**Background**

An army reconnaissance unit watches roads and coastline far beyond its forward posts. Crewed aircraft cost too much per hour and put people at risk. The unit wants a twin-boom reconnaissance UAV that stays up for most of a working day. It flies from a paved strip, or from the unit's catapult where there is no strip, and can also come down under a parachute.

**Goals**

- Fly for 6 hours at 130 km/h on 40 kg of petrol.
- Weigh 250 kg ready to fly without fuel, so 290 kg at take-off.
- Carry up to 50 kg in the sensor bay.
- See all round, from straight down to the horizon, and slew at 50°/s.
- Supply 28 V and 1,500 W on board.
- Keep the airframe under 120,000 dollars, without engine, electronics and cameras.

**Constraints**

- Twelve aircraft a year.
- Loads: 3.5 g in flight, 3 g on landing, 4 g at launch, 5 g when the parachute opens. The full tank must stay put at 9 g.
- The parachute's lines must be kept off the propeller.
- The aircraft stands assembled in a shelter 7.2 m wide, 5.4 m long and 1.7 m high. For the road, no package is longer than 3.6 m.
- The sensor stays 180 mm clear of the ground.
- The catapult pushes with two 16 mm pins, 320 mm apart. Two ties, 480 mm apart and about 1 m ahead of the pins, hold the aircraft down with 1.5 kN each.
- The ground cart starts engines through a 32 mm hexagon socket.
- Sun and rain, −20 to +40 °C.
- The maker is a sheet-metal, machining and plastics-forming shop. It has no fibre-laminating room, and any tool must pay for itself over a few dozen aircraft.

---

**What 290 kg does to the airframe**

At 290 kg the aircraft weighs 2,845 N. At 3.5 g each wing lifts 4,980 N; less its own weight, I take 4,400 N at 1.7 m from the centre. A 3 g landing puts 3.8 kN on each main wheel and 1.9 kN on the nose wheel, tilted back by the spin-up drag. The launch gives 6 kN at each thrust pin and the parachute 7.5 kN at each of two bridles. The full tank at 9 g pushes forward with 3.8 kN.

**Engine behind, camera ahead**

An engine in the nose would put propeller and exhaust ahead of the camera. I put it at the back of the pod, between the booms, with the tank near the wing and the camera turret under the belly.

The engine is a bought 37 kW rotary that turns 8,000 rpm. Driving the 1.1 m propeller directly would give a tip speed of 460 m/s, which is supersonic. A toothed belt on 30 and 64 teeth brings it down to 3,750 rpm and 216 m/s, and gives 94 Nm. The booms stand 740 mm from the centre, which leaves 139 mm between the blade tips and the boom clamps. A welded hoop just ahead of the blades, 58 mm outside their circle at the top, is there to catch the parachute's lines.

The wing has 4.15 m² on a span of 6.4 m. At 130 km/h it needs a lift coefficient of 2,845 / (799 × 4.15) = 0.86.

**Skins without a laminating room**

Glass and carbon laminate would be lightest, but the shop can't make it. Injection moulds for 3 m skins would never pay back at twelve aircraft a year. So the skins are PC-ABS, vacuum-formed on cheap tools: 2.5 mm on the pod, 2 mm on the wing, 1.5 mm on the tail. Forming asks for draft, so the pod's halves lean 3° from the centre plane.

Such skins can't carry the aircraft. In the pod a welded 6061 frame does: laser-cut bulkheads on 20 and 25 mm square tubes and bars, with diagonals. In wings, tailplane and fins, rigid foam poured on each open skin backs it. I estimate that the wing skin buckles at 0.9 % strain, against 0.45 % at 3.5 g plus 0.2 % from the sun. That has to be tested.

**A wing that comes off**

A one-piece wing would break the 3.6 m package limit. Each wing therefore has an 8 mm spar of 7075 plate, whose tongue enters a box of two plates across the pod and takes two 16 mm pins. At the outer pin the moment is 4,400 N × 1.505 m = 6,620 Nm. The spar is 127 mm deep there, so it sees 6,620,000 / (8 × 127² / 6) = 308 MPa; 7075 yields near 500. The pins are 165 mm apart, so the inner one carries 40 kN and the outer one 44.5 kN. The worst bearing is on the 8 mm spar at the outer pin, 348 MPa. A 10 mm drag pin behind them stops the wing from swinging.

**Booms and tail**

Each boom is a 70 × 2 mm aluminium tube in a socket in the wing. Full elevator pulls 460 N on it, 1.94 m behind the socket: 894 Nm, or 127 MPa. A 90 mm torque tube takes the twist to the wing root. Turned rings make the fits, so the drawn tubes needn't be accurate.

**Three wheels, two springs**

The main gear is one arched leaf of 7075, 20 mm thick and 90 mm wide at the clamps. A hard landing bends it with 3,800 N × 0.459 m = 1,744 Nm, or 291 MPa. The same alloy would fail in the nose leg: 534 Nm across (60 − 18) × 12² / 6 = 1,008 mm³ is 530 MPa. That leaf is 42CrMo4, hardened to 42 HRC.

The launcher's pins push on forked pads at the main gear's clamps. Separate lugs swivel into line with the ties and carry only the 1.5 kN.

**Heat and fuel**

A radiator stands behind a belly scoop. On the ground a fan draws 0.38 kg/s through it, which takes 22 kW with a rise of 58 K. A duct leads the hot air out at the tail. A stainless firewall parts engine and tank, and a normally closed valve shuts off the fuel when the stop button is pressed.

The tank is rotationally moulded HDPE and holds 55 litres. A welded ladder stops it from moving forward. Its lower beam takes 1,023 N × 73 mm over 1,013 mm³, or 74 MPa, where welded 6061 yields at about 110.

**What the controls need, and get**

I take a hinge-moment coefficient of 0.012 per degree, at 150 km/h for a margin, and at 110 km/h for the flaps.

- Ailerons, 20°: need 4.6 Nm; rated 6.6.
- Flaps, 30°: need 14 Nm; rated 23.
- Elevator, 25°: needs 5.8 Nm; rated 5.5, peak 11, so full deflection is for moments only.
- Rudders, 25°: need 3.1 Nm; rated 5.5.

These ratings are for mid-travel, where the linkage gives least. Each surface has its own bought servo, and the flaps' have twice the gearing. The servo arms have 0.05 mm of play on their squares, since the tolerances of broach and shaft could use up 0.02; a set screw takes it up. The steering's 13.7 Nm holds 183 N of side force at the wheel's 75 mm trail. Brakes that work one by one help it.

**The turret**

Gears would add play to a long lens, so both axes have direct torque motors: 2 Nm in pan, on a crossed roller bearing, and 0.8 Nm in tilt. About 13 kg at a radius of 0.12 m reaches 60°/s in 0.1 s. A slip ring lets pan run without end. The base stands on four rubber mounts with through bolts, which hold it if the rubber fails. The printed cheeks rise 70 mm above the tilt axis. At 60 mm the side cover's recess, 62.5 mm in radius, would break through their rim and leave a very thin sliver.

**Supply and looms**

A 1,500 W generator and a 24 V battery feed a board with fourteen fused outlets; the cooling fan has its own on the regulator. The board's heavy copper draws the heat from its pins, so it is warmed to 100 °C before they are soldered. Looms run along both walls of the pod. Plugs part them at the wings, the booms and the nose shell, so nothing is unsoldered for the road. There is no starter on board: the propeller's clamp plate has the cart's 32 mm hexagon.

**Order of assembly and service**

Weld the frame; fit tank, wing box, trays and electronics; then the engine bed, cooling and pod sides. Nose gear, nose shell, main gear, engine and cowling follow, then wings, turret, parachute, hatch and tail. The nose shell slides forward off the electronics. The servos of the control surfaces come out under their fairings.

**Check against the brief**

- Mass: missed. It comes to about 286 kg without fuel, 36 over, because metal and plastic do the work of laminate. Of that, 7 kg are steel trim plates in the nose. Will the unit take it at 326 kg, with catapult and parachute proved for that, or should wings and tail be bought in as laminate, whose saving and price have still to be worked out? The model that follows has neither such lighter parts nor a clearer view for the camera, and it can't be released until mass and view are both settled.
- Flight, launch, landing and parachute loads: to be tested. At 326 kg they rise by 12 %, which takes the wing root to 346 MPa.
- Tank at 9 g: to be tested. The ladder stands it, with 74 MPa in the beam and at most 91 in a post, but the tank's own wall rests on two small pads.
- Endurance: to be tested; 40 kg lasts 6.7 hours if cruise burns 6 kg/h. The extra mass raises the lift coefficient to 0.96.
- Payload: to be tested. At 4 g, 50 kg puts 490 N on each mount and moves it 1.3 mm of 2.5. The turret's own weight, and its lever below the mounts, come on top, and must be added up against the 2.5 mm before release; if they pass it, the mounts must be stiffer or stand wider apart.
- View: missed in part. Pan is endless and tilt reaches 100° ahead of straight down, but near the horizon the wheel legs, the tie-down lugs, the radiator's scoop and the propeller hide parts of the picture. Can the unit live with these gaps, which move when the aircraft turns, or must the legs retract and the turret come down in flight until it sees under lugs, scoop and propeller, at a cost in mass and money?
- Slewing: 60°/s, to be tested.
- Supply: 1,500 W, met. All loads at their peak ask 1,548 W, and the fan 448 W more on the ground; the battery lends the difference for short spells.
- Shelter: met, at 6.44 × 4.76 × 1.53 m.
- Packages: met; the longest is a wing of 3.21 m.
- Ground clearance: to be tested. It is 225 mm with the springs unloaded, which leaves 45 mm for springs and tyres to give in a hard landing. That may be too little: the main spring turns 3.7° at its clamps, which over 459 mm already lifts each wheel 30 mm, and the bend of its legs, the nose leg and the tyres add to it. What this comes to at the turret has to be worked out before release; if it passes 45 mm, the legs must be longer or the spring stiffer.
- Catapult fit: to be tested. Pins and ties suit the pads and lugs. Each brake hose slants forward under its pad, is clipped to the spring beyond it, and passes 9 mm ahead of the thrust pin; straight across, it would clear the pin by little more than 1 mm.
- Starter fit: met, with a 32 mm hexagon.
- Parachute lines: to be tested.
- Weather: to be tested. At 40 °C the cooling air leaves at 98 °C, so full power on the ground has little margin. The coolant must be hotter still, and the cowling is the floor of the hot duct; I have yet to work out what both reach and can stand. If either gets too hot, radiator and fan must grow.
- Cost: not costed. Formed skins, laser-cut plates and bought servos serve it, but the parts, and each tool's share over a few dozen aircraft, still have to be priced against the 120,000 dollars.

design.py (build123d, millimetres) builds the pieces and their assembly, and ends with product, the parts list, where each made piece names the folder of its shop programs. Its other words: bodies: what moves as one, the first standing still; joins: how the copies of a body hold; joints: a tree, each at 0 in the pose drawn; loops: pins that close a linkage; couples: gears, screws, belts and cables; rolls: how it runs on the floor; springs: their two ends; cables: drawn only; order: each copy with the way it comes from, and how far; show: about six seconds of the product at work; along: threaded on before the wire is fixed; carries: the load of its use; yearly: how many are made in a year; spec: the ratings, loads, sizes and flows of such a product; drives: what moves each axis; tools: tool points with their payload. Part 1 of 8:

FILE: design.py
"""X forward, y to port, z up; the origin lies on the ground between the main wheels."""

import functools
import itertools
import math
from contextlib import contextmanager

from build123d import *


X, Y, Z = Vector(1, 0, 0), Vector(0, 1, 0), Vector(0, 0, 1)
PORT, STARBOARD = UPPER, LOWER = SIDES = 1, -1
BOND, PARTING = 0.1, 0.075  # glue line under a skin; how far each half of a shell ends short of its middle
SLIP = 0.2  # play of a tube or spar in a cut hole
SEAT = 0.02  # how much smaller its seat is than a bearing's outer ring, or a key
EDGE = 0.5  # lead-in chamfer of turned pieces
PITCH = {3: 0.5, 4: 0.7, 5: 0.8, 6: 1, 8: 1.25, 10: 1.5, 12: 1.75}
CLEAR = {3: 3.4, 4: 4.5, 5: 5.5, 6: 6.6, 8: 9, 10: 11, 12: 13}

# ---- Pod. A row is x, half width, bottom, top, height of the widest line, fullness above and below it.
POD_WALL, DRAFT = 2.5, 3
POD_SECTION = (230, 450, 1002, 720, 4, 5)
COWL_END, FIREWALL_X, NOSE_JOINT, HATCH_Z, SEAM = -735, -196, 880, 882, 0.8
NOSE = ((740, *POD_SECTION), (NOSE_JOINT + 20, *POD_SECTION), (1200, 227, 451, 976, 708, 3.1, 4.3), (1450, 214, 452, 946, 690, 2.7, 3.6),
        (1700, 190, 460, 896, 670, 2.4, 2.9), (1900, 156, 479, 835, 654, 2.3, 2.5), (2030, 116, 511, 781, 643, 2.1, 2.2),
        (2100, 78, 548, 734, 638, 2, 2), (2133, 42, 589, 685, 635, 2, 2), (2146, 9, 626, 644, 635, 2, 2))
NOSE_TIP, PITOT_Z, PITOT_BOSS = 2150, 635, 28
COWL = ((-790, 138, 582, 926, 755, 3, 3.2), (COWL_END, 153, 555, 942, 750, 3, 3.4), (-600, 186, 511, 972, 738, 3.3, 3.8),
        (-450, 213, 476, 996, 728, 3.7, 4.4), (-320, 226, 458, 1001, 722, 3.9, 4.8), (-215, *POD_SECTION), (-150, *POD_SECTION))
HUMP = ((-790, 92, 840, 1042, 900, 2.8, 2), (-690, 96, 840, 1045, 900, 2.8, 2), (-590, 96, 840, 1034, 900, 2.7, 2),
        (-490, 88, 840, 1010, 900, 2.5, 2), (-400, 70, 840, 980, 900, 2.3, 2))
SCOOP = ((-600, 78, 535, 640, 590, 2, 3), (-500, 92, 478, 640, 580, 2, 3.5), (-400, 102, 425, 640, 560, 2, 4.5),
         (-300, 106, 385, 640, 550, 2, 5.5), (-220, 106, 371, 640, 550, 2, 6), (-150, 106, 370, 640, 550, 2, 6))
COWL_WINDOW = (-493, 746, 192, 196, 40)  # x, z, length, height, corner radius: silencer and intake pass here
STUB_Y, STUB_END, BLEND = 245, -180, 5  # the wing's root fairing: its rim, where its round tail begins behind the hinge line, its fillet
TURRET_X, COLLAR_D, COLLAR_Z = 695, 356, 440
WELL_ENDS, WELL_WIDTH, WELL_Z = (790, 1620), 132, 446  # the nose gear's opening runs out at the back, so that the nose slides off past the leg
BELLY_ENDS, BELLY_T, BELLY_SCREWS, BILGE_AT = (NOSE_JOINT + 2, 1300), 1.5, (960, 1230), (470, 160)
BAY_VENT, COWL_DRAIN = (-154, 149, 24), (-222, 145, 14)  # x, degrees from the top, diameter: under the starboard side
SWITCH_X, STOP_Z, MASTER_Z, HOSE_AT = -114, 713, 678, (-80, 120)
LAP_T, COWL_LAP = 1.2, (78, 757, 825)  # the step in the cowling's seam: length, bottom and top
DOUBLER_T, GEAR_DOUBLER, GEAR_DOUBLER_X = 1.5, (96, 478, 522), -64  # the patch over each main leg: length, bottom and top

# ---- The pod's frame: rear face and thickness of each bulkhead
FIREWALL_T = 0.5
FRAMES = {"cowl": (FIREWALL_X - 9, 8), "rear": (FIREWALL_X, 8), "gear": (-4, 8), "drag": (77.5, 6), "main": (248, 12), "tank": (500, 8),
          "joint": (NOSE_JOINT - 4, 8), "lug": (910, 12), "radio": (1266, 8), "steering": (1650, 4), "battery": (1916, 8)}
RING = 26
LONGERON, LONGERON_WALL, LONGERON_Y, LOWER_Z, UPPER_Z = 20, 3, 190, 600, 795
KEEL, KEEL_Y, KEEL_Z = 25, 160, 504.5
# The diagonals that make a truss of each side: the bulkhead and height at either end, and y. At 3.5 g they carry 55 MPa at the most, the longerons 35.
BRACES = {"engine": ("rear", 512, "gear", 578, 190), "wing": ("drag", 605, "main", 788, 219),
          "tank": ("main", 790, "tank", 605, 219), "bay": ("tank", 795, "joint", 605, 219), "nose": ("lug", 770, "radio", 622, 190)}
BRACE_W, BRACE_T = 16, 6
NOSE_KEEL_Y, NOSE_KEEL_Z, FLOOR_Y, FLOOR_Z, TRAY_T = 50, 486, 70, 570, 4
SILL_W, SILL_T, SILL_WASHER, SILL_SCREWS, SILL_SCREW_Z = 30, 6, 1.2, (560, 600, 640, 740, 830), 894
HATCH_SCREWS = {"rear": (12, 36), "tank": (12, 30)}  # degrees from the top
COWL_SCREWS, SIDE_SCREWS, NOSE_SCREWS = (14, 44, 76, 104, 136), {"rear": (134,), "gear": range(79, 136, 7)}, (32, 55, 106, 160)
LOOM_Y, LOOM_Z, LOOM_HOLE = 197, 690, 34  # the loom runs along both walls
TANK_X, TANK_SIZE, TANK_FLOOR, TANK_R, TANK_WALL = 155, (674, 336, 265), 540, 40, 4
TANK_RIBS, TANK_PADS, TANK_TOP = (-120, 10, 140), (-130, 400), TANK_FLOOR + TANK_SIZE[2]
SUMP_X, SUMP_SIZE, SUMP_R, PICKUP_D, PICKUP_Z, PICKUP_GAP = -80, (100, 120, 55), 16, 70, TANK_TOP + 24, 6  # the pick-up's boss stands over the sump
FILLER_X, FILLER_D, FILLER_Z, FILLER_BORE, FILLER_GAP = 420, 48, 998, 36, 4
ULLAGE_X, ULLAGE_SIZE, VENT_D = 165, (130, 220, 67), 7  # the expansion dome, 3 % of the tank
VENT, VENT_OUTLET = Vector(ULLAGE_X, 70, TANK_TOP + ULLAGE_SIZE[2]), (150, 122)  # on the dome; x and degrees from the top on the port flank, wide of the scoop
SUMP_DRAIN, SUMP_DRAIN_D, SUMP_DRAIN_HOLE, VALVE_OUTLET, RETURN_Y = (SUMP_X - 20, 26), 12, 22, (-27, 12), -23
STOP_X, STOP_POST_Y = 508, 117  # the ladder that holds the tank forward
STRAP_X, STRAP_W, STRAP_T = (-22, 340), 30, 3
CHUTE_SIZE, CHUTE_Z, CHUTE_SCREWS = (350, 336, 232), 738, [(a * 140, s * LONGERON_Y) for a in SIDES for s in SIDES]
CHUTE_WINDOW, LID_GAP = (320, 300, 8.5), 3  # length, width and corner of the hatch's opening
LUG_Y, LUG_T, LUG_W, LUG_BOTTOM, LUG_BOLTS, LUG_SEAT = 234, 10, 40, 298, (505, 533), 204
LUG_PIVOT, LUG_PIN, LUG_SPACER_D, LUG_SINK_D, LUG_SINK, LUG_NIP = sum(LUG_BOLTS) / 2, 16, 44, 10.5, 10, 0.7  # the trunnion, and the gap of its wave washer
LUG_WINDOWS = ((347, 407), (419, 477))
BRIDLE_Y, BRIDLE_Z, BRIDLE_T, BRIDLE_EYE, BRIDLE_HOLE, BRIDLE_CAP_Z = 206, 960, 12, (225, 986.1), 50, 972
SHACKLE_BAR, SHACKLE_REACH = 9, 28

# ---- Wing, in its own frame: the origin on the hinge line, z = 0 through the leading edge
WING = Pos(20, 0, 881) * Rot(-0.5, 0, 0)
ROOT, TIP = (230, 498, 800, 0.18), (3200, 371, 472, 0.16)  # y, leading edge, chord, thickness
CAMBER, CAMBER_AT = 0.04, 0.4
WING_WALL, SKIN_START, SKIN_END = 2, STUB_Y + 3, 18
MAIN_SPAR_X, MAIN_SPAR_T, REAR_SPAR_X, REAR_SPAR_T, SPAR_MARGIN = 250.3, 8, 54, 4, 8
WEB_T, TORQUE_TUBE, TORQUE_D, TORQUE_WALL = 2, (135, 11), 90, 2  # the tube takes a boom's 1000 Nm to the root at 41 MPa
MAIN_PINS, MAIN_PIN_Z, MAIN_PIN_D, DRAG_PIN, DRAG_PIN_D = (30, 195), 17, 16, (200, 6), 10
BOX_T, BOX_GAP, BOX_BOLTS, BOX_BOLT_Z = 6, 8.6, (184, 208), 819
DRAG_SHIM = 1.5  # peeled to suit each wing; the play of the spar in its box lets the wing swing 0.6 mm on to the drag pin
TIE_T, TIE_H, TIE_BOLT_Y, TIE_SCREW = 6, 30, 70, (186, 857)  # the two plates that tie the drag pins across the pod
PIN_HEAD_H, PIN_PROUD, PIN_RELIEF, PIN_WASHER_T = 7, 1, 3.5, 6  # each pin's shank stands proud of the joint, and its thread's relief lies in the washer
FORMERS = {"first": 470, "second": 1020, "third": 1250, "fourth": 1475, "fifth": 1820, "sixth": 2600}
RIBS = dict(sorted({"root": (SKIN_START, 6), "boom": (689, 6), "flap": (785, 6), "hinge": (2160, 6), "aileron": (3032, 6), "tip": (TIP[0] - 4, 4),
                    **{name: (y, 6 if name == "fourth" else 3 if y < 1500 else 2) for name, y in FORMERS.items()}}.items(), key=lambda rib: rib[1]))  # inboard face, thickness
ROOT_RIBS = ("root", "first", "boom", "flap")  # welded to the torque tube and the socket's webs
CABLE_X, CABLE_Z, CABLE_HOLE = 205, 8, 20
RIB_RIM, RIB_HOLE_X, ROOT_WINDOW = 13, 112, (-150, 28)  # metal round a window in a rib; its round hole; the ends of the window in the root rib's tail
CORE_LINK, CORE_DRAIN, CORE_POCKET = 14, 30, (222, -50, 156, 22)  # foam ahead of the ribs' noses; round the drain or an anchor nut; front, ends and roof round a servo
CORE_LINING, CORE_WEB, CORE_NOSE, CORE_DRAFT = 12, 10, 36, 2  # foam under the skins, between the troughs, and in the leading edge; how far a trough's walls lean
LIGHT_X, LIGHT_Z, WING_DRAIN = 318, 8, (310, 330)
DROOP, WEDGES, SHELL_WALL, TAIL_R = 8.2, {"flap": 9.1, "aileron": 8.6}, 1.5, 2.4  # droop of the chord, half angle, skin; round trailing edge
SURFACE_SPARS = {"flap": -95, "aileron": -60}
HINGE_D, HINGE_GAP, RIB_T, LUG_R = 6, 3, 6, 11
FLOAT_GAP, HINGE_SPRING = 7, (0.6, 7.8, 3, 11)  # a spring at the free end takes up 3 mm of growth in the sun: wire, outside, coils, free length
SURFACES = {"flap": ("flap", "hinge", 64, -16), "aileron": ("hinge", "aileron", 50, -5)}  # ribs at its ends, horn, height of the servo shaft
HORN_SCREWS = (-24, -48)
FLAP_LUG_Y, FLAP_LUG_H, FLAP_NOTCH, FLAP_RIB_Y = FORMERS["fourth"] + RIB_T / 2, 28, (28, 25), FORMERS["fourth"] - 8  # the middle hinge, and x and diameter of its notch

# ---- Servo (flange 68 x 27, holes on 60.5 x 19.5) and its linkage
SERVO_FLANGE, SERVO_CASE, SERVO_HOLES, SERVO_OFFSET = (68, 27, 6), (52, 27, 110), (60.5, 19.5), 13
SERVO_SHAFT, SERVO_SHAFT_L, SERVO_BOSS, SHAFT_FLAT = 8, 16, 12, 3
PLUG_WINDOW = (70, 44)  # in the middle tray, over the steering servo: the way for its nine-pin plug, 34 x 16 and 35 high with its hood
ARM, ARM_T, BALL_W, ROD_LENGTH, ROD_STUD, ROD_END_REACH, ARM_HOLE = 38, 8, 8, 115, 80, 15, 50
CRANKS = {"flap": (27, 35, 105), "steering": (ARM, 0, 185)}  # where they differ: arm, how far it leans back at rest, pushrod
ARM_HOLES = {"flap": (-10, 10), "aileron": (0,)}  # through the lower skin, x from the servo's shaft
ARM_FACE = -1 - ARM_T  # arm and horn end in this plane, measured from the servo's rib
FAIRING_Y, FAIRING_INSIDE, FAIRING_NOSE, FAIRING_DEPTH, FAIRING_WALLS = -9, 29, 232, 82, {"wing": 3.2, "tail": 1.6}
BAY_X, COVER_SPAN, COVER_W, COVER_T = 128, (-42, 146), 116, 2  # each servo comes out through a chain-drilled opening under its fairing
BAY_STATIONS = (2080, 2340, 2960)  # sections of the lower skin beside the openings
BAY_HOLES, COVER_SCREWS = [(BAY_X + a * 13, 34 * k) for a in SIDES for k in (1, 2, 3)], [(BAY_X + a * 50, y) for a in SIDES for y in (-34, 138)]

# ---- Booms and tail, in a frame on the rudder hinge at the height of the booms
BOOM_Y, BOOM_D, BOOM_WALL, BOOM_RISE, BOOM_ARM = 740, 70, 2, 0.8, 2514
BOOM_ROOT = Pos(74, 0, 881) * Rot(0, BOOM_RISE, 0)
TAIL = BOOM_ROOT * Pos(-BOOM_ARM, 0, 0)
SOCKET_D, SOCKET_WALL, SOCKET_ENDS, SOCKET_WEB_X, BOOM_BOLTS = 76.1, 2.3, (-200, 135), 115, (-110, -170)  # 2 1/2 inch pipe
BOOM_END, BOOM_FRONT = 48, 70
SPIGOT_D, SPIGOT_L, COLLAR_FIT, COLLAR_L, TUBE_BOND = 50, 28, 75, 25, 0.3  # the tubes don't touch: turned rings, bonded in a jig, make the two fits
SOCKET_CAP_X, SOCKET_CAP_L = BOOM_FRONT + 5, 39
BOOM_PLUG_SCREWS, RECEPTACLE_SCREWS = [(s * 13, 0) for s in SIDES], [(s * 16, 0) for s in SIDES]
FIN = ((-25, 12, -250, 540, 140, 4.5, 4.5), (14, 15, -260, 546, 140, 4.5, 4.5), (100, 21.5, -274, 552, 135, 4, 4), (175, 24, -278, 548, 130, 3.4, 3.4),
       (200, 24.5, -277, 528, 120, 3.2, 3.2), (264, 24, -264, 422, 80, 2.9, 2.9), (319, 22, -231, 330, 50, 2.7, 2.7),
       (410, 17, -141, 178, 20, 2.5, 2.5), (484, 11, -67, 55, 0, 2.3, 2.3), (512, 8, -22, 16, 0, 2.2, 2.2))  # the inside
BOOM_FAIRING = ((-25, 9, -9, 9, 0, 2, 2), (14, 23, -23, 23, 0, 2, 2), (46, 37, -37, 37, 0, 2, 2), (80, 38, -38, 38, 0, 2, 2),
                (300, 38, -38, 38, 0, 2, 2), (560, 37, -37, 37, 0, 2, 2))
FIN_EDGE, FIN_FRONT = 14, 530
FIN_SPARS = ((70, 16, -236, 528), (185, 25, -236, 404))  # x, diameter, ends
TAIL_NOSE_R, TAIL_WEDGE, TAIL_CHORD, TAIL_HORN = 15, 7, 115, 42
RUDDER_Z, RUDDER_LENGTH = 148, 734
FIN_RIBS = {"bottom": (RUDDER_Z - RUDDER_LENGTH / 2 - HINGE_GAP - RIB_T, RIB_T), "servo": (RUDDER_Z + RIB_T, RIB_T), "middle": (395, 3),
            "top": (RUDDER_Z + RUDDER_LENGTH / 2 + HINGE_GAP, RIB_T)}
FIN_SCREWS = (56, 135, 175)  # through the outer skin into the servo's rib
FIN_RIB_SLOT = (290, 154, 24)  # lightens the servo's rib: middle, length, width
FIN_LIGHT_X, FIN_CABLE_X, TAIL_CABLE_X, SMALL_HOLE = 100, 42, 330, 12
ELEVATOR_X, TAILPLANE_NOSE, TAILPLANE_T, TAILPLANE_Y = 145, 315, 0.126, 698
TAIL_SPARS, TAIL_SPAR_D, TAIL_SPAR_WALL = (70, 225), 20, 2
TAIL_RIB_Y, ELEVATOR_LENGTH, ELEVATOR_Y = 350, 2 * (TAILPLANE_Y - RIB_T) - HINGE_GAP - FLOAT_GAP, (FLOAT_GAP - HINGE_GAP) / 2
ELEVATOR_SERVO_Y = ELEVATOR_Y + HINGE_GAP + RIB_T / 2
ELEVATOR_LUGS = [y - ELEVATOR_Y for y in (-TAIL_RIB_Y, ELEVATOR_SERVO_Y + RIB_T / 2, TAIL_RIB_Y)]  # with its ends, five hinges: full elevator bows it 0.2 mm
ELEVATOR_RIB_Y, ELEVATOR_SPAR_X, ELEVATOR_LUG_W, ELEVATOR_NOTCH, HORN_HOLE = (ELEVATOR_LENGTH - RIB_T) / 4, -40, 14, (13, 16), 20
TAIL_BUSH_D, TAIL_BUSH_ENDS, TAIL_BUSH_FLOOR = 26, (-41, 34), 28
TAIL_WEB_X, TAIL_LINING, TAIL_POCKET = 18, 10, (54, 196, 14.5)  # rear face of the webs; foam under the skins; rear, front and depth round a servo
TAIL_CORE_X = TAIL_WEB_X + WEB_T + BOND
TAIL_TROUGHS = ((92, 146), (156, 204))  # in the tailplane's cores, the second for the elevator's lead
FIN_WAYS = ((29, 54, 11, 0, 310), (88, 150, 9, 310, 380), (90, 110, 9, 380, 530))  # in the fins' cores, for the leads: rear, front, depth, bottom, top
FIN_WINDOW = (39, -38, 129)  # through them, at the servo's opening: half its width, and its ends from the servo's rib

# ---- Propeller guard: corners of its centre line (y, z) above the booms
HOOP_X, HOOP_CORNERS = -826, ((736, 46), (615, 378), (357, 620))
HOOP_CHORD, HOOP_T, HOOP_WALL, HOOP_R = 66, 30, 2, 14
CLAMP_W, CLAMP_H, CLAMP_T, CLAMP_EAR, CLAMP_SLIT, CLAMP_BOLT_Y, CLAMP_X, FOOT_T = 102, 41, 12, 15, 3, 44, 76, 5
GUSSET_W, GUSSET_H, GUSSET_T = 51, 175, 6  # ahead of each leg; a stud stands behind it, at its top

# ---- Landing gear. A spring is a list of stretches: length, or radius and angle, and the width at its end.
TRACK, TYRE_D, TYRE_W, RIM_D = 1238, 216, 85, 102  # 2.80/2.50-4
ARCH_T, ARCH_W, ARCH_Z = 20, 90, 436
ARCH = ((184, 0, ARCH_W), (370, 60, 68), (185, 30, 60), (78, 0, 56))
GEAR_BOLTS, GEAR_PAD_T, GEAR_STRAP_T = [(a * 54, s * KEEL_Y) for a in SIDES for s in SIDES], 10, 12
GEAR_CLAMP_W, GEAR_POST_D, RUBBER_PAD, GEAR_NIP = 34, 24, (88, 26, 6), 5.2  # pads above and below the spring and round the tank, and what the spring's are squeezed to
THRUST_X, THRUST_PIN = -92, 16  # where the launcher's carriage pushes on each gear pad
HUB_HALF, HUB_FACE, HUB_BOLT_R, DISC_D, DISC_T, DISC_AT = 40, 29, 32, 130, 4, -59
HUB_RECESS, HUB_RING, DISC_BORE = 84, (36, 4), 48  # the ring that centres the hub's halves: diameter, depth in each
TORQUE_PLATE_T, TORQUE_BOLT, CALIPER_BOLTS = 6, 32, ((-66, 22), (-66, -22))
STEER_X, STEER_HORN, GEAR_PLATE_Z, GEAR_PLATE_T = 1545, 52, 466, 10
GEAR_PLATE_BOLTS = [(x, s * NOSE_KEEL_Y) for x in (1380, 1490, 1570) for s in SIDES]
STEER_HOUSING_H, STEER_BOLT_R, HEAD_Z, HEAD_T, HEAD_W, HEAD_ENDS, HEAD_BOLT_R = 70, 33, 397, 20, 60, (-75, 55), 21
STEER_SPIGOT, STEER_JOURNAL, STEER_SHOULDER, STEER_BEARING_W = 54, 25, 30, 15
LEAF_T, LEAF_BOLTS = 12, [(x, s * 16) for x in (-60, 34) for s in SIDES]
LEAF = ((120, 0, HEAD_W), (105, 146, 43), (128, 0, 41))
NOSE_AXLE, NOSE_TYRE_D, NOSE_TYRE_W, NOSE_RIM_D, FORK_W, FORK_T = (1470, 75), 150, 38, 104, 44, 6
CROWN_BOLTS, CHEEK_BOLTS, CROWN_DEPTH, LINK_PIVOT, TOW_EYE = (104, 162), ((122, -15), (142, -15)), 24, (183, -18), (224, -48)
LINK_TOP, LINK_KNEE, LINK_T, LINK_RAIL, LINK_SHIM = (STEER_X, 407), (1531, 249), 12, 8, 0.5
STEER_PIN, VALVE_D, VALVE_HOLE = 4, 7.7, 10.3  # a TR87 valve, and its hole in the rim

# ---- Turret: the window looks straight down
TILT_Z, TURRET_R, WINDOW_DROP, DRUM_Y, DRUM_WALL = 395, 170, 150, 97, 3
DRUM_SEAM, DRUM_SEAL_T = 3, 4.5
WINDOW_Y, WINDOW_D, CHEEK_TOP, CHEEK_RIM, COVER_R, COVER_Y = 36, 50, 70, 136, 62, 157
FORK_Y, FORK_ARM_T, BRIDGE_Z, BRIDGE_T, BRIDGE_BOLTS = 100, 12, 572, 12, (-36, 0, 36)
PAN_Z, PAN_BOLT_R, PAN_MOUNT_R, PAN_LID_R, PAN_CAP_R, PAN_RETAINER_R = BRIDGE_Z + BRIDGE_T, 47, 76, 63.5, 27, 51
BASE_Z, BASE_T, DAMPERS = 630, 6, [(a * 110, s * LONGERON_Y) for a in SIDES for s in SIDES]
DAMPER_D, DAMPER_NECK, RETAINER_T = 28, 14, 3  # rubber above, below and inside the base's hole, between washers on a through bolt
DAMPER_H = BASE_Z - LOWER_Z - LONGERON / 2 - RETAINER_T
CRADLE_Y, CRADLE_T, CRADLE_PILOT, BENCH_X, BENCH_T, BENCH_BOLTS = 84, 6, 20, -42, 8, (-56, 56)
STUB_FLANGE, STUB_BOLT_R, DRUM_BOLT_R, COVER_BOLT_R, TILT_MOTOR_BOLT_R = 48, 19.5, 58, 53, 42
DRIVE_SCREWS, GYRO_SCREW, LID_WAYS = [(102, s * 76) for s in SIDES], 15, ((-50, 0), (30, 30))
DOWEL_D, DOWEL_L = 4, 16  # pressed into shaft, arms and bench; they slip into bridge and cradle sides
DOWEL_SLOT_L, DOWEL_SLOT_W = 6, DOWEL_D + 2 * SEAT  # the second dowel of each pair stands in a slot, milled to +-0.02 in width, that points at the first
SLOT_CHAMFER = 0.8  # on top of the bridge's slots: room for the cutter's shank
PAN_DOWELS, ARM_DOWELS, BENCH_DOWELS, ARM_BORE = [(0, s * PAN_BOLT_R) for s in SIDES], (-18, 18), (-20, 20), 33
TILT_SEAT, TILT_HUB_D, TILT_HUB_L, TILT_COLLAR = 22, 28, 20, 7
CAMERA_SCREWS = [(a * 22, z) for a in SIDES for z in (-40, 50)]

ENGINE_Z, ENGINE_ENDS, ENGINE_HALF, ENGINE_FOOT, PROP_D = 740, (-560, -380), 105, 15, 1100
PROP_Z, BELT_SLOT = ENGINE_Z + 149.7, 6  # the centres of a 688 mm belt; the slots that set its tension
BED, BED_WALL, BED_Y, BED_Z, BED_END, BED_FOOT_T, BED_BOLTS = 30, 4, 110, 585, -595, 5, (500, 620)
ISOLATOR_X, ISOLATOR_D, ISOLATOR_H, ISOLATOR_NECK, ISOLATOR_CORE, SNUBBER_T = (-395, -545), 44, 20, 26, 16, 3
ISOLATOR_Z, ISOLATOR_L = BED_Z + BED / 2 + SNUBBER_T, 2 * ISOLATOR_H + ENGINE_FOOT  # rubber above and below each foot, on a through bolt
RADIATOR_X, RADIATOR_SIZE, RADIATOR_TOP, RADIATOR_EARS, RADIATOR_TANK, RADIATOR_R = -280, (68, 170, 248), 668, (-14, -54), 18, 16  # its front face
RADIATOR_INLET, RADIATOR_OUTLET = (-16, -45, 20), (-32, 74, 12)  # the ends of its stubs, from the top of its front face
SHROUD_WALL, SHROUD_FLANGE, SHROUD_LIP_Z, SHROUD_KNEE_Z = 2.5, 4, 462, 590
SHROUD_SCREWS = [(s * 45, z) for s in SIDES for z in (-RADIATOR_TANK / 2, RADIATOR_TANK / 2 - RADIATOR_SIZE[2])]
FAN_X, FAN_Z, FAN_SIZE, FAN_T, FAN_BORE, FAN_HUB = -374, 534, (172, 150), 64, 146, 56  # its front face and its axis
FAN_SCREWS = [(a * 73.5, s * 34) for a in SIDES for s in SIDES]
OUTLET_HALF, OUTLET_KNEE, OUTLET_END = 82, (-575, 614), (COWL_END + 5, 647)  # the cooling duct: half width; x and z of its roof; its mouth is as wide as the fan's
HEADER_AT, HEADER_D, HEADER_H, HEADER_OUTLET, HEADER_SCREWS = (-470, 30, 845), 70, 110, 50, [(a * 36, -a * 24) for a in SIDES]
DRIVE_X, DRIVE_T, DRIVE_BOLTS = -660, 12, ((62, 690), (-62, 690), (76, 775), (-76, 775))
BELT_PITCH, BELT_W, BELT_T, PULLEY_X, PULLEY_W, PULLEY_TEETH = 8, 50, 3, -645, 54, (30, 64)  # HTD 8M
PROP_HOUSING_L, PROP_HOUSING_BOLT_R, PROP_FLANGE_X, PROP_HUB_T, PROP_BOLT_R = 100, 42, -802, 60, 37.5
PROP_BEARING_W, PROP_BEARING_Z, PROP_JOURNAL = 15, 76, 25.01  # 25 k5; the seal stands 2 clear of the rear bearing
CRUSH_T, STARTER_HEX, STARTER_ENDS = 6, 32, (8, 28)  # the hexagon for the ground starter: across flats, ends
EXHAUST, SILENCER_D, SILENCER_Y, SILENCER_WALL, EXHAUST_BOLT = (-496, 730), 120, (-195, -303), 1.5, 38
LINER_D, WOOL_T, GASKET_T = 88.9, 13, 1.5  # wool lines barrel and inner end: they stay near 90 C in flight, and 250 C in a run-up
JACKET_D, JACKET_ENDS = 60, (20, 84)  # round the pipe, from the flange
SHIELD_R, SHIELD_T, SHIELD_Y, SHIELD_W, SHIELD_FROM, SHIELD_SWEEP, SHIELD_FLAT = 69, 1, -195, 70, -25, 220, 8  # between silencer and cowling, with air on both sides
INTAKE, THROTTLE_L, THROTTLE_Y, FILTER_Y, FILTER_SLANT, DUCT_BOLTS = (-438, 807), 80, -145, -278, 39, ((19.5, 19.5), (-19.5, -19.5))
GENERATOR_BOLT_R = 68
FIREWALL_UNITS = {"Oil tank": (BED_Y, 860, (130, 100, 140)), "Regulator": (BED_Y, 705, (36, 70, 90)),
                  "Ignition unit": (-BED_Y, 900, (44, 70, 80)), "Fuel pump": (-BED_Y, 705, (56, 56, 90))}  # y, z, size

# ---- Avionics: each tray's ends and half width; each box's tray, middle and size
TRAYS = {"rear": (930, 1260, 150), "middle": (1282, 1644, 130), "front": (1660, 1910, 100)}
BOXES = {"Flight computer": ("rear", 1032, -82, (140, 110, 110)), "Main radio": ("rear", 1182, -82, (96, 110, 130)),
         "Video transmitter": ("rear", 1184, 82, (96, 110, 90)), "Mission computer": ("middle", 1538, 0, (160, 200, 150)),
         "Backup radio": ("middle", 1368, -78, (110, 96, 90)), "Brake actuator": ("middle", 1368, 78, (110, 80, 70)),
         "Battery": ("front", 1785, 0, (200, 200, 132))}
DOCK_AT, DOCK_SIZE, DOCK_SCREWS, DOCK_PLUG_SCREWS = (48, 750), (44, 24, 44), [(0, s * 19) for s in SIDES], [(s * 13, 0) for s in SIDES]  # y, z; the mated pair
DECK_LANES, DECK_NOTCH = {"whip": 30, "dome": 37, "panel": 44, "mast": 52}, (41, 36, 12)  # y of each antenna's lead; middle, width and depth of their way
TRIM_Z, TRIM_SIZE, TRIM_PLATES, TRIM_BOLT_Y = 659, (230, 110, 12), 3, 80
FUSE_SIZE, FUSE_SCREWS = (40, 24, 36), [(s * 28, 0) for s in SIDES]
BOARD_AT, BOARD_SIZE, BOARD_T, BOARD_POST = (1030, 82), (184, 110), 1.6, 10
BOARD_HOLES = [(x, s * 49) for x in (-86, -7, 86) for s in SIDES]
BOARD_COLUMNS, BOARD_ROW, VOLTS = (-25, 2, 15.5, 29, 42.5, 56, 69.5), 45, 28
BOARD_INLETS, BOARD_SWITCHES = {"Regulator": (-85, 10), "Battery": (-85, -10)}, {"Master switch": (-75, BOARD_ROW), "Stop button": (-59, BOARD_ROW)}
OUTLETS = {"AVIONICS": {"Parachute release": 2, "Lights": 1.3, "Flight computer": 3, "Main radio": 4, "Backup radio": 1, "Mission computer": 4, "Video transmitter": 3},
           "DRIVES": {"Engine": 10, "Turret": 9, "Port wing and tail": 6, "Starboard wing and tail": 6, "Elevator": 2, "Steering": 2, "Brakes": 2}}  # amperes at the most
MAST_X, MAST_D, MAST_FOOT, MAST_FOOT_TOP, CAP_X, CAP_D, CAP_Z = 1060, 56, (975, 1100, 100), 1016, 1080, 124, (1190, 1270)
PANEL_ENDS, PANEL_W, PANEL_H = (1170, 1415), 196, 21
DOME_X, DOME_D, DOME_H = 1636, 88, 17
BEACON_AT, WHIP_AT, DRAIN_AT = (1945, 17), (1890, 8), (1853, 172)  # x, degrees from the top, to starboard


# ======================================================================== Shared features

def on(origin, z_dir=Z, x_dir=None):
    """The place whose z axis runs along z_dir."""
    z_dir = Vector(z_dir).normalized()
    return Plane(origin=origin, x_dir=x_dir or (X if abs(z_dir.X) < 1e-9 else Y.cross(z_dir) if abs(z_dir.Y) < 0.9 else z_dir.cross(Z)), z_dir=z_dir).location


def spot(place, *point):
    return (place * Pos(*point)).position


def aim(place, way):
    return spot(place, *way) - place.position


def circle_of(radius, count, start=45):
    return [(radius * math.cos(a), radius * math.sin(a)) for a in (math.radians(start + 360 * k / count) for k in range(count))]


def cylinder(at, along, d, length):
    return Solid.make_cylinder(d / 2, length, Plane(origin=at, z_dir=along))


def block(x0, x1, y0, y1, z0, z1):
    return Solid.make_box(x1 - x0, y1 - y0, z1 - z0, Plane((x0, y0, z0)))


def drill(spots, along, d, depth):
    """Plain holes, or tapped through holes at the major diameter."""
    add([cylinder(at, along, d, depth) for at in spots], mode=Mode.SUBTRACT)


def tap(spots, along, d, depth):
    """Blind tapped holes: the thread, the core drill's run-out and its point."""
    core, end = (d - PITCH[d]) / 2, depth + 3 * PITCH[d]
    outline = [(0, 0, -1), (d / 2, 0, -1), (d / 2, 0, depth), (core, 0, depth), (core, 0, end), (0, 0, end + 0.6 * core)]
    tool = Solid.revolve(Face(Wire.make_polygon(outline)), 360, Axis.Z)
    add([on(at, along) * tool for at in spots], mode=Mode.SUBTRACT)


def pierce(spots, d):
    """Round holes in the sketch at hand."""
    add([Pos(*at) * Face(Wire.make_circle(d / 2)) for at in spots], mode=Mode.SUBTRACT)


def turn(outside, inside=(), start=0, edge=EDGE):
    """A turned body about z. outside, inside: (diameter, z at which it ends) from start upward. Every outer corner has a chamfer."""
    def steps(rows):
        return [p for (d, z1), z0 in zip(rows, [start, *(z for _, z in rows)]) for p in (Vector(d / 2, z0), Vector(d / 2, z1))]
    corners, outline = steps(outside) + steps(inside or [(0, outside[-1][1])])[::-1], []
    for before, corner, after in zip(corners[-1:] + corners, corners, corners[1:] + corners[:1]):
        a, b = corner - before, after - corner
        size = min(edge, a.length / 3, b.length / 3) * (corner.X > 0 and a.cross(b).Z > 0)
        outline += [corner - a.normalized() * size, corner + b.normalized() * size] if size else [corner]
    with BuildSketch(Plane.XZ) as half:
        Polygon(*outline, align=None)
    revolve(half.sketch, Axis.Z)


def spacer(d, bore, length):
    with BuildPart() as part:
        turn([(d, length)], [(bore, length)], edge=0.3)
    return part.part


def square_bar(size, wall, x0, x1, r=0):
    """Square tube or bar along x."""
    with BuildSketch(Plane.YZ.offset(x0)) as section:
        RectangleRounded(size, size, r) if r else Rectangle(size, size)
        if wall:
            offset(amount=-wall, mode=Mode.SUBTRACT)
    extrude(section.sketch, x1 - x0)


def tube(d, wall, plane, length):
    with BuildSketch(plane) as section:
        Circle(d / 2)
        if wall:
            Circle(d / 2 - wall, mode=Mode.SUBTRACT)
    extrude(section.sketch, length)


def spline(points):
    return Edge.make_spline([Vector(p) for p in points], parameters=list(range(len(points))))


def closed(*runs):
    """A wire through splines (lists of points) and single points, joined by straight lines."""
    ends = [(Vector(r[0]), Vector(r[-1])) if isinstance(r, list) else (Vector(r), Vector(r)) for r in runs]
    edges = []
    for run, (_, end), (start, _) in zip(runs, ends, ends[1:] + ends[:1]):
        edges += [spline(run)] if isinstance(run, list) else []
        edges += [Edge.make_line(end, start)] if (start - end).length > 1e-5 else []
    return Wire(edges)


def flat(wire):
    """The face inside a wire of the xy plane, looking up."""
    face = Face(wire)
    return face if face.normal_at().Z > 0 else -face


# ---- Lofted bodies: the port half, with draft from the centre plane and a skirt beyond it

@functools.cache
def row_at(rows, s):
    """The row at the fraction s of the way along, on curves that never overshoot the given rows."""
    steps = [math.hypot(b[0] - a[0], max(abs(v - u) for u, v in zip(a[1:4], b[1:4]))) for a, b in zip(rows, rows[1:])]
    rates = [[(v - u) / h for u, v in zip(a, b)] for a, b, h in zip(rows, rows[1:], steps)]
    slopes = [rates[0], *([2 * p * q / (p + q) if p * q > 0 else 0 for p, q in zip(a, b)] for a, b in zip(rates, rates[1:])), rates[-1]]
    s, k = s * sum(steps), 0
    while k < len(steps) - 1 and s > steps[k]:
        s, k = s - steps[k], k + 1
    t, h = s / steps[k], steps[k]
    return [(1 + 2 * t) * (1 - t) ** 2 * a + t * (1 - t) ** 2 * h * p + t * t * (3 - 2 * t) * b + t * t * (t - 1) * h * q
            for a, b, p, q in zip(rows[k], rows[k + 1], slopes[k], slopes[k + 1])]


def solve(function, value, low, high):
    """Where a steadily rising or falling function takes the value."""
    rising = function(high) > function(low)
    for _ in range(26):
        middle = (low + high) / 2
        low, high = (middle, high) if (function(middle) < value) == rising else (low, middle)
    return (low + high) / 2


def station(rows, x):
    return solve(lambda s: row_at(rows, s)[0], x, 0, 1)


def hull_point(rows, s, degrees):
    x, half, bottom, top, mid, full_above, full_below = row_at(rows, s)
    sin, cos = math.sin(math.radians(degrees)), math.cos(math.radians(degrees))
    full, high = (full_above, top - mid) if cos > 0 else (full_below, mid - bottom)
    reach = (max(sin, 0) ** full + abs(cos) ** full) ** (-1 / full)
    y = half * reach * sin
    return x, y, mid + (high - math.tan(math.radians(DRAFT)) * y) * reach * cos


def surface(rows, s, degrees, grow=0):
    """A point of the body, moved outward by grow, and the normal there."""
    along = Vector(hull_point(rows, s + 1e-4, degrees)) - Vector(hull_point(rows, s - 1e-4, degrees))
    around = Vector(hull_point(rows, s, degrees + 0.01)) - Vector(hull_point(rows, s, degrees - 0.01))
    normal = along.cross(around).normalized()
    return Vector(hull_point(rows, s, degrees)) + normal * grow, normal


@functools.cache
def hull(rows, grow=0, sections=24, steps=24):
    wires = []
    for k in range(sections):
        s = k / (sections - 1)
        points = [surface(rows, s, 180 * i / steps, grow)[0] for i in range(-steps // 8, steps + steps // 8 + 1)]
        wires.append(closed([(row_at(rows, s)[0] + s * min(grow, 0), p.Y, p.Z) if k in (0, sections - 1) else p for p in points]))
    return Solid.make_loft(wires, ruled=sections == 2)


BARREL = ((FIREWALL_X - 60, *POD_SECTION), (NOSE_JOINT + 60, *POD_SECTION))


def pod_rows(x):
    return NOSE if x > NOSE_JOINT + 20 else COWL if x < COWL[-2][0] else BARREL


def on_pod(x, degrees, side=PORT, grow=0):
    """The place on the pod's skin at x, so many degrees from the top, z pointing out."""
    point, normal = surface(pod_rows(x), station(pod_rows(x), x), degrees, grow)
    return on((point.X, side * point.Y, point.Z), (normal.X, side * normal.Y, normal.Z))


def pod_angle(z):
    return solve(lambda a: hull_point(BARREL, 0.5, a)[2], z, 0, 180)


def pod_outline(x, inset):
    """The pod's section (y, z) at x, so far inside the outer face."""
    rows = pod_rows(x)
    half = [surface(rows, station(rows, x), 7.5 * i, -inset)[0] for i in range(25)]
    port = [(p.Y * (0 < i < 24), p.Z) for i, p in enumerate(half)]
    return flat(closed(port, [(-y, z) for y, z in port[::-1]]))


# ---- Aerofoils

def naca_half(u, thickness):
    return 5 * thickness * (0.2969 * math.sqrt(u) - 0.126 * u - 0.3516 * u ** 2 + 0.2843 * u ** 3 - 0.1015 * u ** 4)


def camber(u):
    return CAMBER * (1 - ((u - CAMBER_AT) / (CAMBER_AT if u < CAMBER_AT else 1 - CAMBER_AT)) ** 2)


def foil_point(section, v, grow, cambered=True):
    """v is the root of the fraction of the chord, negative on the lower face."""
    _, nose, chord, thickness = section

    def point(v):
        mean = (camber(v * v) - camber(nose / chord) * v * v * chord / nose) * cambered
        return nose - chord * v * v, chord * (mean + math.copysign(naca_half(v * v, thickness), v))
    (x, z), (x0, z0), (x1, z1) = point(v), point(v - 1e-5), point(v + 1e-5)
    step = math.hypot(x1 - x0, z1 - z0)
    return x + grow * (z1 - z0) / step, z - grow * (x1 - x0) / step


@functools.cache
def foil(section, face, grow, end, cambered=True):
    """One face from the leading edge back to x = end."""
    last = solve(lambda v: foil_point(section, face * v, grow, cambered)[0], end, 0.05, 1)
    points = [foil_point(section, face * last * k / 20, grow, cambered) for k in range(21)]
    return [(points[0][0], 0), *points[1:-1], (end, points[-1][1])]


def along_wing(y, root, tip):
    return root + (tip - root) * (y - ROOT[0]) / (TIP[0] - ROOT[0])


def wing_face(y, face, grow=0, end=SKIN_END):
    return [(along_wing(y, a[0], b[0]), along_wing(y, a[1], b[1])) for a, b in zip(foil(ROOT, face, grow, end), foil(TIP, face, grow, end))]


def wing_z(x, y, face, grow=0):
    if x < SKIN_END:
        return wing_face(y, face, grow, x)[-1][1]
    points = wing_face(y, face, grow)
    return next(z0 + (z1 - z0) * (x - x0) / (x1 - x0) for (x0, z0), (x1, z1) in zip(points, points[1:]) if x1 <= x)


def trailing_edge(y):
    (x0, z0), (x1, z1) = (foil_point(s, 1, 0) for s in (ROOT, TIP))
    return Vector(along_wing(y, x0, x1), y, along_wing(y, z0, z1) - 1)


TAILPLANE = (0, TAILPLANE_NOSE, TAILPLANE_NOSE + 118, TAILPLANE_T)


def tailplane_face(face, grow=0, end=FIN_EDGE):
    return foil(TAILPLANE, face, grow, end, False)


def nose_radius(y):
    """Of flap and aileron, about their hinge."""
    return along_wing(y, *(s[2] * naca_half(s[1] / s[2], s[3]) for s in (ROOT, TIP))) - 1


def wedge_half(y, radius, angle, tip=0, floor=0):
    """The upper half of a control surface's section: a round nose, a straight flank and a tail of radius tip, down to z = floor."""
    sin, cos = math.sin(math.radians(angle)), math.cos(math.radians(angle))
    shoulder, nose, centre = Vector(-radius * sin, y, radius * cos), Vector(radius, y, 0), Vector((tip - radius) / sin, y, 0)
    edges = [Edge.make_three_point_arc(nose, Vector(radius, 0, radius) * math.sqrt(0.5) + Vector(0, y, 0), shoulder)]
    if tip:
        heel, tail = centre + Vector(-sin, 0, cos) * tip, centre - X * tip
        edges += [Edge.make_line(shoulder, heel), Edge.make_three_point_arc(heel, centre + Vector(-1, 0, 1) * tip * math.sqrt(0.5), tail)]
        rest = [tail, *([tail + Vector(floor / 10, 0, floor)] if floor else [])]
    else:
        rest = [shoulder, Vector((floor * cos - radius) / sin, y, floor)]
    rest += [*([Vector(radius - floor / 10, y, floor)] if floor else []), nose]
    return Wire([*edges, *(Edge.make_line(p, q) for p, q in zip(rest, rest[1:]))])


def wedge(radius, angle, turned=0, blunt=1):
    """A control surface's whole section, with a blunt tail, drooped by so many degrees."""
    a = math.radians(angle)
    x, z, tail = -radius * math.sin(a), radius * math.cos(a), (blunt * math.cos(a) - radius) / math.sin(a)
    rest = [(x, -z), (tail, -blunt), (tail, blunt), (x, z)]
    arc = Edge.make_three_point_arc((x, z), (radius, 0), (x, -z))
    return Rot(0, 0, turned) * flat(Wire([arc, *(Edge.make_line(p, q) for p, q in zip(rest, rest[1:]))]))


def crank(name):
    return CRANKS.get(name.split()[-1], (ARM, 0, ROD_LENGTH))


def servo_x(name, horn, shaft_z=0):
    """How far ahead of its hinge a servo's shaft lies, for the horn to stand square."""
    arm, lean, length = crank(name)
    down, back = circle_of(arm, 1, lean)[0]
    return round(back + math.sqrt(length ** 2 - (shaft_z - down + horn) ** 2), 2)


SERVO_X = {name: servo_x(name, horn, shaft) for name, (_, _, horn, shaft) in SURFACES.items()}


def servo_screws(x=0, z=0):
    return [(x + SERVO_OFFSET + a * SERVO_HOLES[0] / 2, z + b * SERVO_HOLES[1] / 2) for a in SIDES for b in SIDES]


def servo_seat(x, z):
    pierce([(x, z)], SERVO_BOSS + 1)
    pierce(servo_screws(x, z), 4)


# ======================================================================== Pod skins

def root_fairing(grow):
    """The wing's root, flaring into the pod."""
    wires = []
    for y in (140, STUB_Y + 40):
        flare = grow + 0.06 * (STUB_Y - y)
        flanks = spline([(x, y, z) for x, z in foil(ROOT, UPPER, flare, STUB_END)[::-1] + foil(ROOT, LOWER, flare, STUB_END)[1:]])
        reach = 0.6 * (flanks @ 0 - flanks @ 1).length
        wires.append(Wire([flanks, Edge.make_bezier(flanks @ 1, flanks @ 1 + flanks % 1 * reach, flanks @ 0 - flanks % 0 * reach, flanks @ 0)]))
    return WING * Solid.make_loft(wires, ruled=True)


def blended(body, bosses, grow):
    """The port half of a body and its bosses, with a fillet round each."""
    half = block(-1000, 2300, -4.8, 400, 300, 1100)
    body = (body & half).solid()
    for boss in (boss & half for boss in bosses):
        both = body.fuse(boss).solid()
        body = both.fillet(BLEND - grow, [edge for edge in new_edges(body, boss, combined=both) if edge.center().Y > 0])
    return body


def drafted_round(d, length, bottom, top):
    """A collar about z, d wide and length long, leaning away from the centre plane as the pod does."""
    shift = d / 2 * math.sin(math.radians(DRAFT))
    with BuildPart() as collar:
        with BuildSketch(Plane.XY.offset(bottom)):
            with Locations((0, -shift)):
                SlotOverall(length + 2 * shift, d + 2 * shift) if length > d else Circle(d / 2 + shift)
        extrude(amount=top - bottom)
    return collar.part


@functools.cache
def barrel_body(grow):
    """The straight part of the pod, with the wing's root and the turret's collar."""
    collar = cylinder((TURRET_X, 0, COLLAR_Z - 40), Z, COLLAR_D + 2 * grow, 160)
    return blended(hull(BARREL, grow, 2), [root_fairing(grow), collar], grow)


@functools.cache
def nose_body(grow):
    """The nose, with the rim of the gear's well and the pitot tube's boss."""
    well = Pos(sum(WELL_ENDS) / 2, 0) * drafted_round(WELL_WIDTH + 2 * grow, WELL_ENDS[1] - WELL_ENDS[0] + 2 * grow, WELL_Z - 40, 520)
    return blended(hull(NOSE, grow, 36), [well, cylinder((2100, 0, PITOT_Z), X, PITOT_BOSS + 2 * grow, 90)], grow)


@functools.cache
def cowl_body(grow):
    """The cowling, with the hump over the belt drive and the radiator's scoop."""
    return hull(COWL, grow, 18).fuse(hull(HUMP, grow, 8), hull(SCOOP, grow, 12))


def shell(body, wall, trim):
    """One wall of a body, within the box to which it is trimmed."""
    return (body(0) & trim) - body(-wall)


def skin_holes(places, d):
    add([place * cylinder((0, 0, -6), Z, d, 12) for place in places], mode=Mode.SUBTRACT)


def frame_middle(name):
    return FRAMES[name][0] + FRAMES[name][1] / 2


def sill_screws(side=PORT, grow=0):
    return [on_pod(x, pod_angle(SILL_SCREW_Z), side, grow) for x in SILL_SCREWS]


def frame_screws(name, angles, side=PORT, grow=0):
    return [on_pod(frame_middle(name), a, side, grow) for a in angles]


def hatch_screws(side):
    return sill_screws(side) + [p for name, angles in HATCH_SCREWS.items() for p in frame_screws(name, angles, side)]


def side_screws(side):
    return [place for name, angles in SIDE_SCREWS.items() for place in frame_screws(name, angles, side)]


def nose_screws(side):
    return frame_screws("lug", NOSE_SCREWS, side) + frame_screws("radio", NOSE_SCREWS, side)


def on_belly(x, y, side=PORT, grow=0):
    return on_pod(x, solve(lambda a: hull_point(BARREL, 0.5, a)[1], y, 120, 180), side, grow)


def hose_way(side=PORT, grow=0):
    """Where a brake hose leaves the belly."""
    return on_belly(*HOSE_AT, side, grow)


def switch_place(z, side=STARBOARD):
    return on_pod(SWITCH_X, pod_angle(z), side)

def deck_fittings(side=STARBOARD):
    """Where screws, stems and cables pass the nose's deck, and the size of each hole."""
    return {"mast screw 1": (on_pod(MAST_FOOT[0] + 16, 5, side), 5.5), "mast screw 2": (on_pod(MAST_FOOT[0] + 40, 5, side), 5.5),
            "mast": (on_pod(MAST_X, 3, side), 12), "panel": (on_pod(1215, 5, side), 10), "dome": (on_pod(DOME_X, 5, side), 10),
            "beacon": (on_pod(*BEACON_AT, side), 12.5), "whip": (on_pod(*WHIP_AT, side), 6.5), "drain": (on_pod(*DRAIN_AT, side), 12.5)}


def pod_side(side):
    with BuildPart() as part:
        add(shell(barrel_body, POD_WALL, block(FIREWALL_X, NOSE_JOINT, PARTING, STUB_Y, COLLAR_Z, HATCH_Z)))
        drill([(x, y, 440) for x, y in GEAR_BOLTS if y > 0], Z, GEAR_POST_D + 2, 60)
        skin_holes([hose_way()], SMALL_HOLE)
        skin_holes(side_screws(PORT), CLEAR[4])
        if side == STARBOARD:
            skin_holes([on_pod(*BAY_VENT[:2])], BAY_VENT[2])
            skin_holes([switch_place(STOP_Z, PORT)], 16.5)
            skin_holes([switch_place(MASTER_Z, PORT)], 12.5)
            mirror(about=Plane.XZ, mode=Mode.REPLACE)
        else:
            skin_holes([on_pod(*BILGE_AT), on_pod(*VENT_OUTLET)], 12.5)
            skin_holes([on_belly(*SUMP_DRAIN)], SUMP_DRAIN_HOLE)
    return part.part


def nose_half(side):
    """The halves are bonded into one shell, which slides off forward to reach the avionics."""
    with BuildPart() as part:
        add(shell(nose_body, POD_WALL, block(NOSE_JOINT + SEAM / 2, NOSE_TIP - BOND, PARTING, 300, WELL_Z, 1100)))
        drill([(frame_middle("lug"), 240, LUG_PIVOT)], -Y, LUG_SPACER_D + 2, 70)
        skin_holes(nose_screws(PORT), CLEAR[4])
        if side == STARBOARD:
            for place, d in deck_fittings(PORT).values():
                skin_holes([place], d)
            mirror(about=Plane.XZ, mode=Mode.REPLACE)
    return part.part


@functools.cache
def hatch_body(grow):
    half = barrel_body(grow) & block(-400, 1100, 0, 400, HATCH_Z - 3, 1100)
    return half.fuse(half.mirror(Plane.XZ))


def make_hatch():
    """Covers tank and wing pins, and stays on for refuelling; the parachute leaves by its opening."""
    with BuildPart() as part:
        add(shell(hatch_body, POD_WALL, block(FIREWALL_X, NOSE_JOINT - SEAM, -STUB_Y, STUB_Y, HATCH_Z + SEAM, 1100)))
        skin_holes(hatch_screws(PORT) + hatch_screws(STARBOARD), CLEAR[4])
        drill([(BRIDLE_EYE[0], s * BRIDLE_Y, 990) for s in SIDES], -Z, BRIDLE_HOLE, 45)
        drill([(FILLER_X, 0, FILLER_Z - 10)], Z, FILLER_D + 2 * FILLER_GAP, 20)
        with BuildSketch(Plane.XY.offset(HATCH_Z)):
            with Locations((TURRET_X, 0)):
                RectangleRounded(*CHUTE_WINDOW)
        extrude(amount=200, mode=Mode.SUBTRACT)
    return part.part


@functools.cache
def lid_body(grow):
    half = hull(BARREL, grow, 2) & block(TURRET_X - 200, TURRET_X + 200, 0, 400, HATCH_Z, 1100)
    return half.fuse(half.mirror(Plane.XZ))


def make_parachute_lid():
    """Bonded to the cover of the parachute's container, and thrown off with it."""
    x, y = (size / 2 - LID_GAP for size in CHUTE_WINDOW[:2])
    with BuildPart() as part:
        add(shell(lid_body, POD_WALL, block(TURRET_X - x, TURRET_X + x, -y, y, HATCH_Z + 20, 1100)))
    return part.part


def cowling(side):
    """Its front edge is trimmed straight; the step under the wing is a lap that is bonded on."""
    with BuildPart() as part:
        add(shell(cowl_body, POD_WALL, block(COWL_END, FIREWALL_X - SEAM, SEAM / 2, 300, 300, 1100)))
        skin_holes(frame_screws("cowl", COWL_SCREWS), CLEAR[4])
        skin_holes([cowl_stay_place()], CLEAR[4])
        if side == STARBOARD:
            skin_holes([on_pod(*COWL_DRAIN[:2])], COWL_DRAIN[2])
            with BuildSketch(Plane.XZ):
                with Locations(COWL_WINDOW[:2]):
                    RectangleRounded(*COWL_WINDOW[2:])
            extrude(amount=-300, mode=Mode.SUBTRACT)
            mirror(about=Plane.XZ, mode=Mode.REPLACE)
    return part.part


def cowl_stay_place(side=PORT):
    return on_pod(BED_END + 10, 118, side)


def make_cowling_lap():
    """A thin cover that follows the pod's flank, bonded to the cowling."""
    length, z0, z1 = COWL_LAP
    with BuildPart() as part:
        with BuildSketch(Plane.XZ.offset(-150)):
            with Locations((0, (z0 + z1) / 2)):
                RectangleRounded(length, z1 - z0, 6)
        extrude(amount=-100)
        add(hull(BARREL, BOND + LAP_T, 2), mode=Mode.INTERSECT)
        add(hull(BARREL, BOND, 2), mode=Mode.SUBTRACT)
        skin_holes([on_pod(0, COWL_SCREWS[2])], CLEAR[4])
    return part.part


def make_gear_doubler():
    """Formed of the side's own plastic, so that both grow alike, and bonded to it all over."""
    length, z0, z1 = GEAR_DOUBLER
    with BuildPart() as part:
        add(hull(BARREL, BOND + DOUBLER_T, 2) & block(-length / 2, length / 2, 0, 250, z0, z1))
        add(hull(BARREL, BOND, 2), mode=Mode.SUBTRACT)
    return part.part


# ======================================================================== The pod's frame

def frame_outline(name, more=0):
    x, t = FRAMES[name]
    return pod_outline(x + t + (x > NOSE_JOINT + 20), POD_WALL + BOND + more)


def square_holes(spots, size):
    with BuildSketch() as holes:
        with Locations(*[(s * y, z) for y, z in spots for s in SIDES]):
            Rectangle(size + SLIP, size + SLIP)
    add(holes.sketch, mode=Mode.SUBTRACT)


def windows(name, bars):
    """What is cut out of a bulkhead: all inside its ring but the bars (y, z, width, height)."""
    with BuildSketch() as cut:
        add(frame_outline(name, RING))
        for y, z, width, height in bars:
            with Locations(*{(y, z), (-y, z)}):
                Rectangle(width, height, mode=Mode.SUBTRACT)
    return [face for face in cut.sketch.faces() if face.area > 1500]


def edge_taps(name, angles):
    for side in SIDES:
        for place in frame_screws(name, angles, side):
            way = aim(place, -Z)
            tap([place.position + way * (POD_WALL + BOND) - X * FRAMES[name][0]], way, 4, 11)


BED_HOLES = [(s * BED_Y, z) for s in SIDES for z in BED_BOLTS]
FIREWALL_WAYS = ((178, LOOM_Z), (-178, LOOM_Z))  # a grommet for the generator's and the fuel valve's leads, and one for the engine's supply and data
GROMMET_BORES = ((8, -3), (3, 4))  # diameter, and height over its middle
PICKUP_H, FUEL_VALVE_H, UNION_ENDS = 14, 58, (-20, 24)
FUEL_VALVE = Pos(SUMP_X, 0, PICKUP_Z + PICKUP_H)
FUEL_WAYS = ((0, PICKUP_Z + PICKUP_H + VALVE_OUTLET[1]), (RETURN_Y, 890))  # feed and return, each in a steel union
LONGERONS = [(LONGERON_Y, LOWER_Z), (LONGERON_Y, UPPER_Z)]
SIDE_LOBES = [(LONGERON_Y + 14, z, 72, 46) for _, z in LONGERONS]
LOOM_LOBE, LOOM_HOLES = (LOOM_Y + 12, LOOM_Z, 78, 54), [(s * LOOM_Y, LOOM_Z) for s in SIDES]


def unit_screws(name):
    y, z, size = FIREWALL_UNITS[name]
    return [(y, z + a * (size[2] / 2 + 8)) for a in SIDES]


def make_cowl_frame():
    with BuildPart() as part:
        with BuildSketch(Plane.YZ):
            add(frame_outline("cowl"))
            add(windows("cowl", [(BED_Y, 720, 30, 600), (BED_Y, sum(BED_BOLTS) / 2, 44, 160)]), mode=Mode.SUBTRACT)
            pierce(BED_HOLES, CLEAR[8])
            pierce([at for name in FIREWALL_UNITS for at in unit_screws(name)], 4)
        extrude(amount=FRAMES["cowl"][1])
        edge_taps("cowl", COWL_SCREWS)
    return part.part


def make_firewall():
    """A bead of firestop sealant closes its rim against the skin."""
    with BuildPart() as part:
        with BuildSketch(Plane.YZ):
            add(frame_outline("rear", 0.5))
            pierce(BED_HOLES, CLEAR[8])
            pierce(FIREWALL_WAYS, 26)
            pierce(FUEL_WAYS, 12.2)
        extrude(amount=FIREWALL_T)
    return part.part


def make_rear_frame():
    with BuildPart() as part:
        with BuildSketch(Plane.YZ):
            add(frame_outline("rear"))
            add(windows("rear", [(BED_Y, 720, 30, 600), (KEEL_Y, 490, 90, 84), (KEEL_Y, 610, 130, 70), *SIDE_LOBES]), mode=Mode.SUBTRACT)
            square_holes(LONGERONS, LONGERON)
            square_holes([(KEEL_Y, KEEL_Z)], KEEL)
            pierce(BED_HOLES, 8)
        extrude(amount=FRAMES["rear"][1])
        edge_taps("rear", HATCH_SCREWS["rear"] + SIDE_SCREWS["rear"])
    return part.part


def cradle(name, top):
    """A bulkhead that is open above, so that the tank drops into it."""
    add(frame_outline(name))
    with BuildSketch() as cut:
        with Locations((0, TANK_FLOOR + 300)):
            RectangleRounded(TANK_SIZE[1] + 6, 600, TANK_R - 6)
        with Locations((0, top + 150)):
            Rectangle(600, 300)
        with Locations((0, 498)):
            SlotOverall(230, 40)
    add(cut.sketch, mode=Mode.SUBTRACT)
    square_holes(LONGERONS, LONGERON)
    square_holes([(KEEL_Y, KEEL_Z)], KEEL)
    pierce(LOOM_HOLES, LOOM_HOLE)


def make_gear_frame():
    with BuildPart() as part:
        with BuildSketch(Plane.YZ):
            cradle("gear", UPPER_Z + 22)
        extrude(amount=FRAMES["gear"][1])
        edge_taps("gear", SIDE_SCREWS["gear"])
    return part.part


def in_pod(y, z):
    """Points (y, z) of the port wing, and of the starboard one, in the pod."""
    point = spot(WING, 0, y, z)
    return [(s * point.Y, point.Z) for s in SIDES]


TIE_Z, TIE_GAP = in_pod(*DRAG_PIN)[0][1], REAR_SPAR_T + DRAG_SHIM + FRAMES["drag"][1]
TIE_SCREWS, TIE_BOLTS = [(s * TIE_SCREW[0], TIE_SCREW[1]) for s in SIDES], [(s * TIE_BOLT_Y, TIE_Z) for s in SIDES]


def make_drag_frame():
    with BuildPart() as part:
        with BuildSketch(Plane.YZ):
            cradle("drag", 910)
            pierce(in_pod(*DRAG_PIN), DRAG_PIN_D)
            pierce(TIE_SCREWS, 4)
        extrude(amount=FRAMES["drag"][1])
    return part.part


BOX_HOLES = [(s * y, BOX_BOLT_Z) for s in SIDES for y in BOX_BOLTS]


def make_main_frame():
    """Its arms carry the wing's centre box and the bridle braces. The pin holes of this frame and the drag frame are reamed in one jig, after welding."""
    with BuildPart() as part:
        with BuildSketch(Plane.YZ):
            cradle("main", 940)
            with Locations(*[(s * (BRIDLE_Y - BRIDLE_T / 2), (BRIDLE_Z + 860) / 2) for s in SIDES]):
                Rectangle(60, BRIDLE_Z - 860)
            pierce(in_pod(MAIN_PINS[1], MAIN_PIN_Z), MAIN_PIN_D)
            pierce(BOX_HOLES, CLEAR[8])
        extrude(amount=FRAMES["main"][1])
    return part.part


def make_tank_frame():
    with BuildPart() as part:
        with BuildSketch(Plane.YZ):
            add(frame_outline("tank"))
            add(windows("tank", [(KEEL_Y, 490, 90, 84), LOOM_LOBE, *SIDE_LOBES]), mode=Mode.SUBTRACT)
            with Locations(*[(0, z) for _, z in LONGERONS]):
                Rectangle(2 * LONGERON_Y + LONGERON + SLIP, LONGERON + SLIP, mode=Mode.SUBTRACT)
            pierce(LOOM_HOLES, LOOM_HOLE)
            square_holes([(KEEL_Y, KEEL_Z)], KEEL)
        extrude(amount=FRAMES["tank"][1])
        edge_taps("tank", HATCH_SCREWS["tank"])
    return part.part


def make_joint_frame():
    with BuildPart() as part:
        with BuildSketch(Plane.YZ):
            add(frame_outline("joint"))
            add(windows("joint", [(0, UPPER_Z, 500, 20), LOOM_LOBE, *SIDE_LOBES]), mode=Mode.SUBTRACT)
            square_holes(LONGERONS, LONGERON)
            pierce(LOOM_HOLES, LOOM_HOLE)
        extrude(amount=FRAMES["joint"][1])
    return part.part
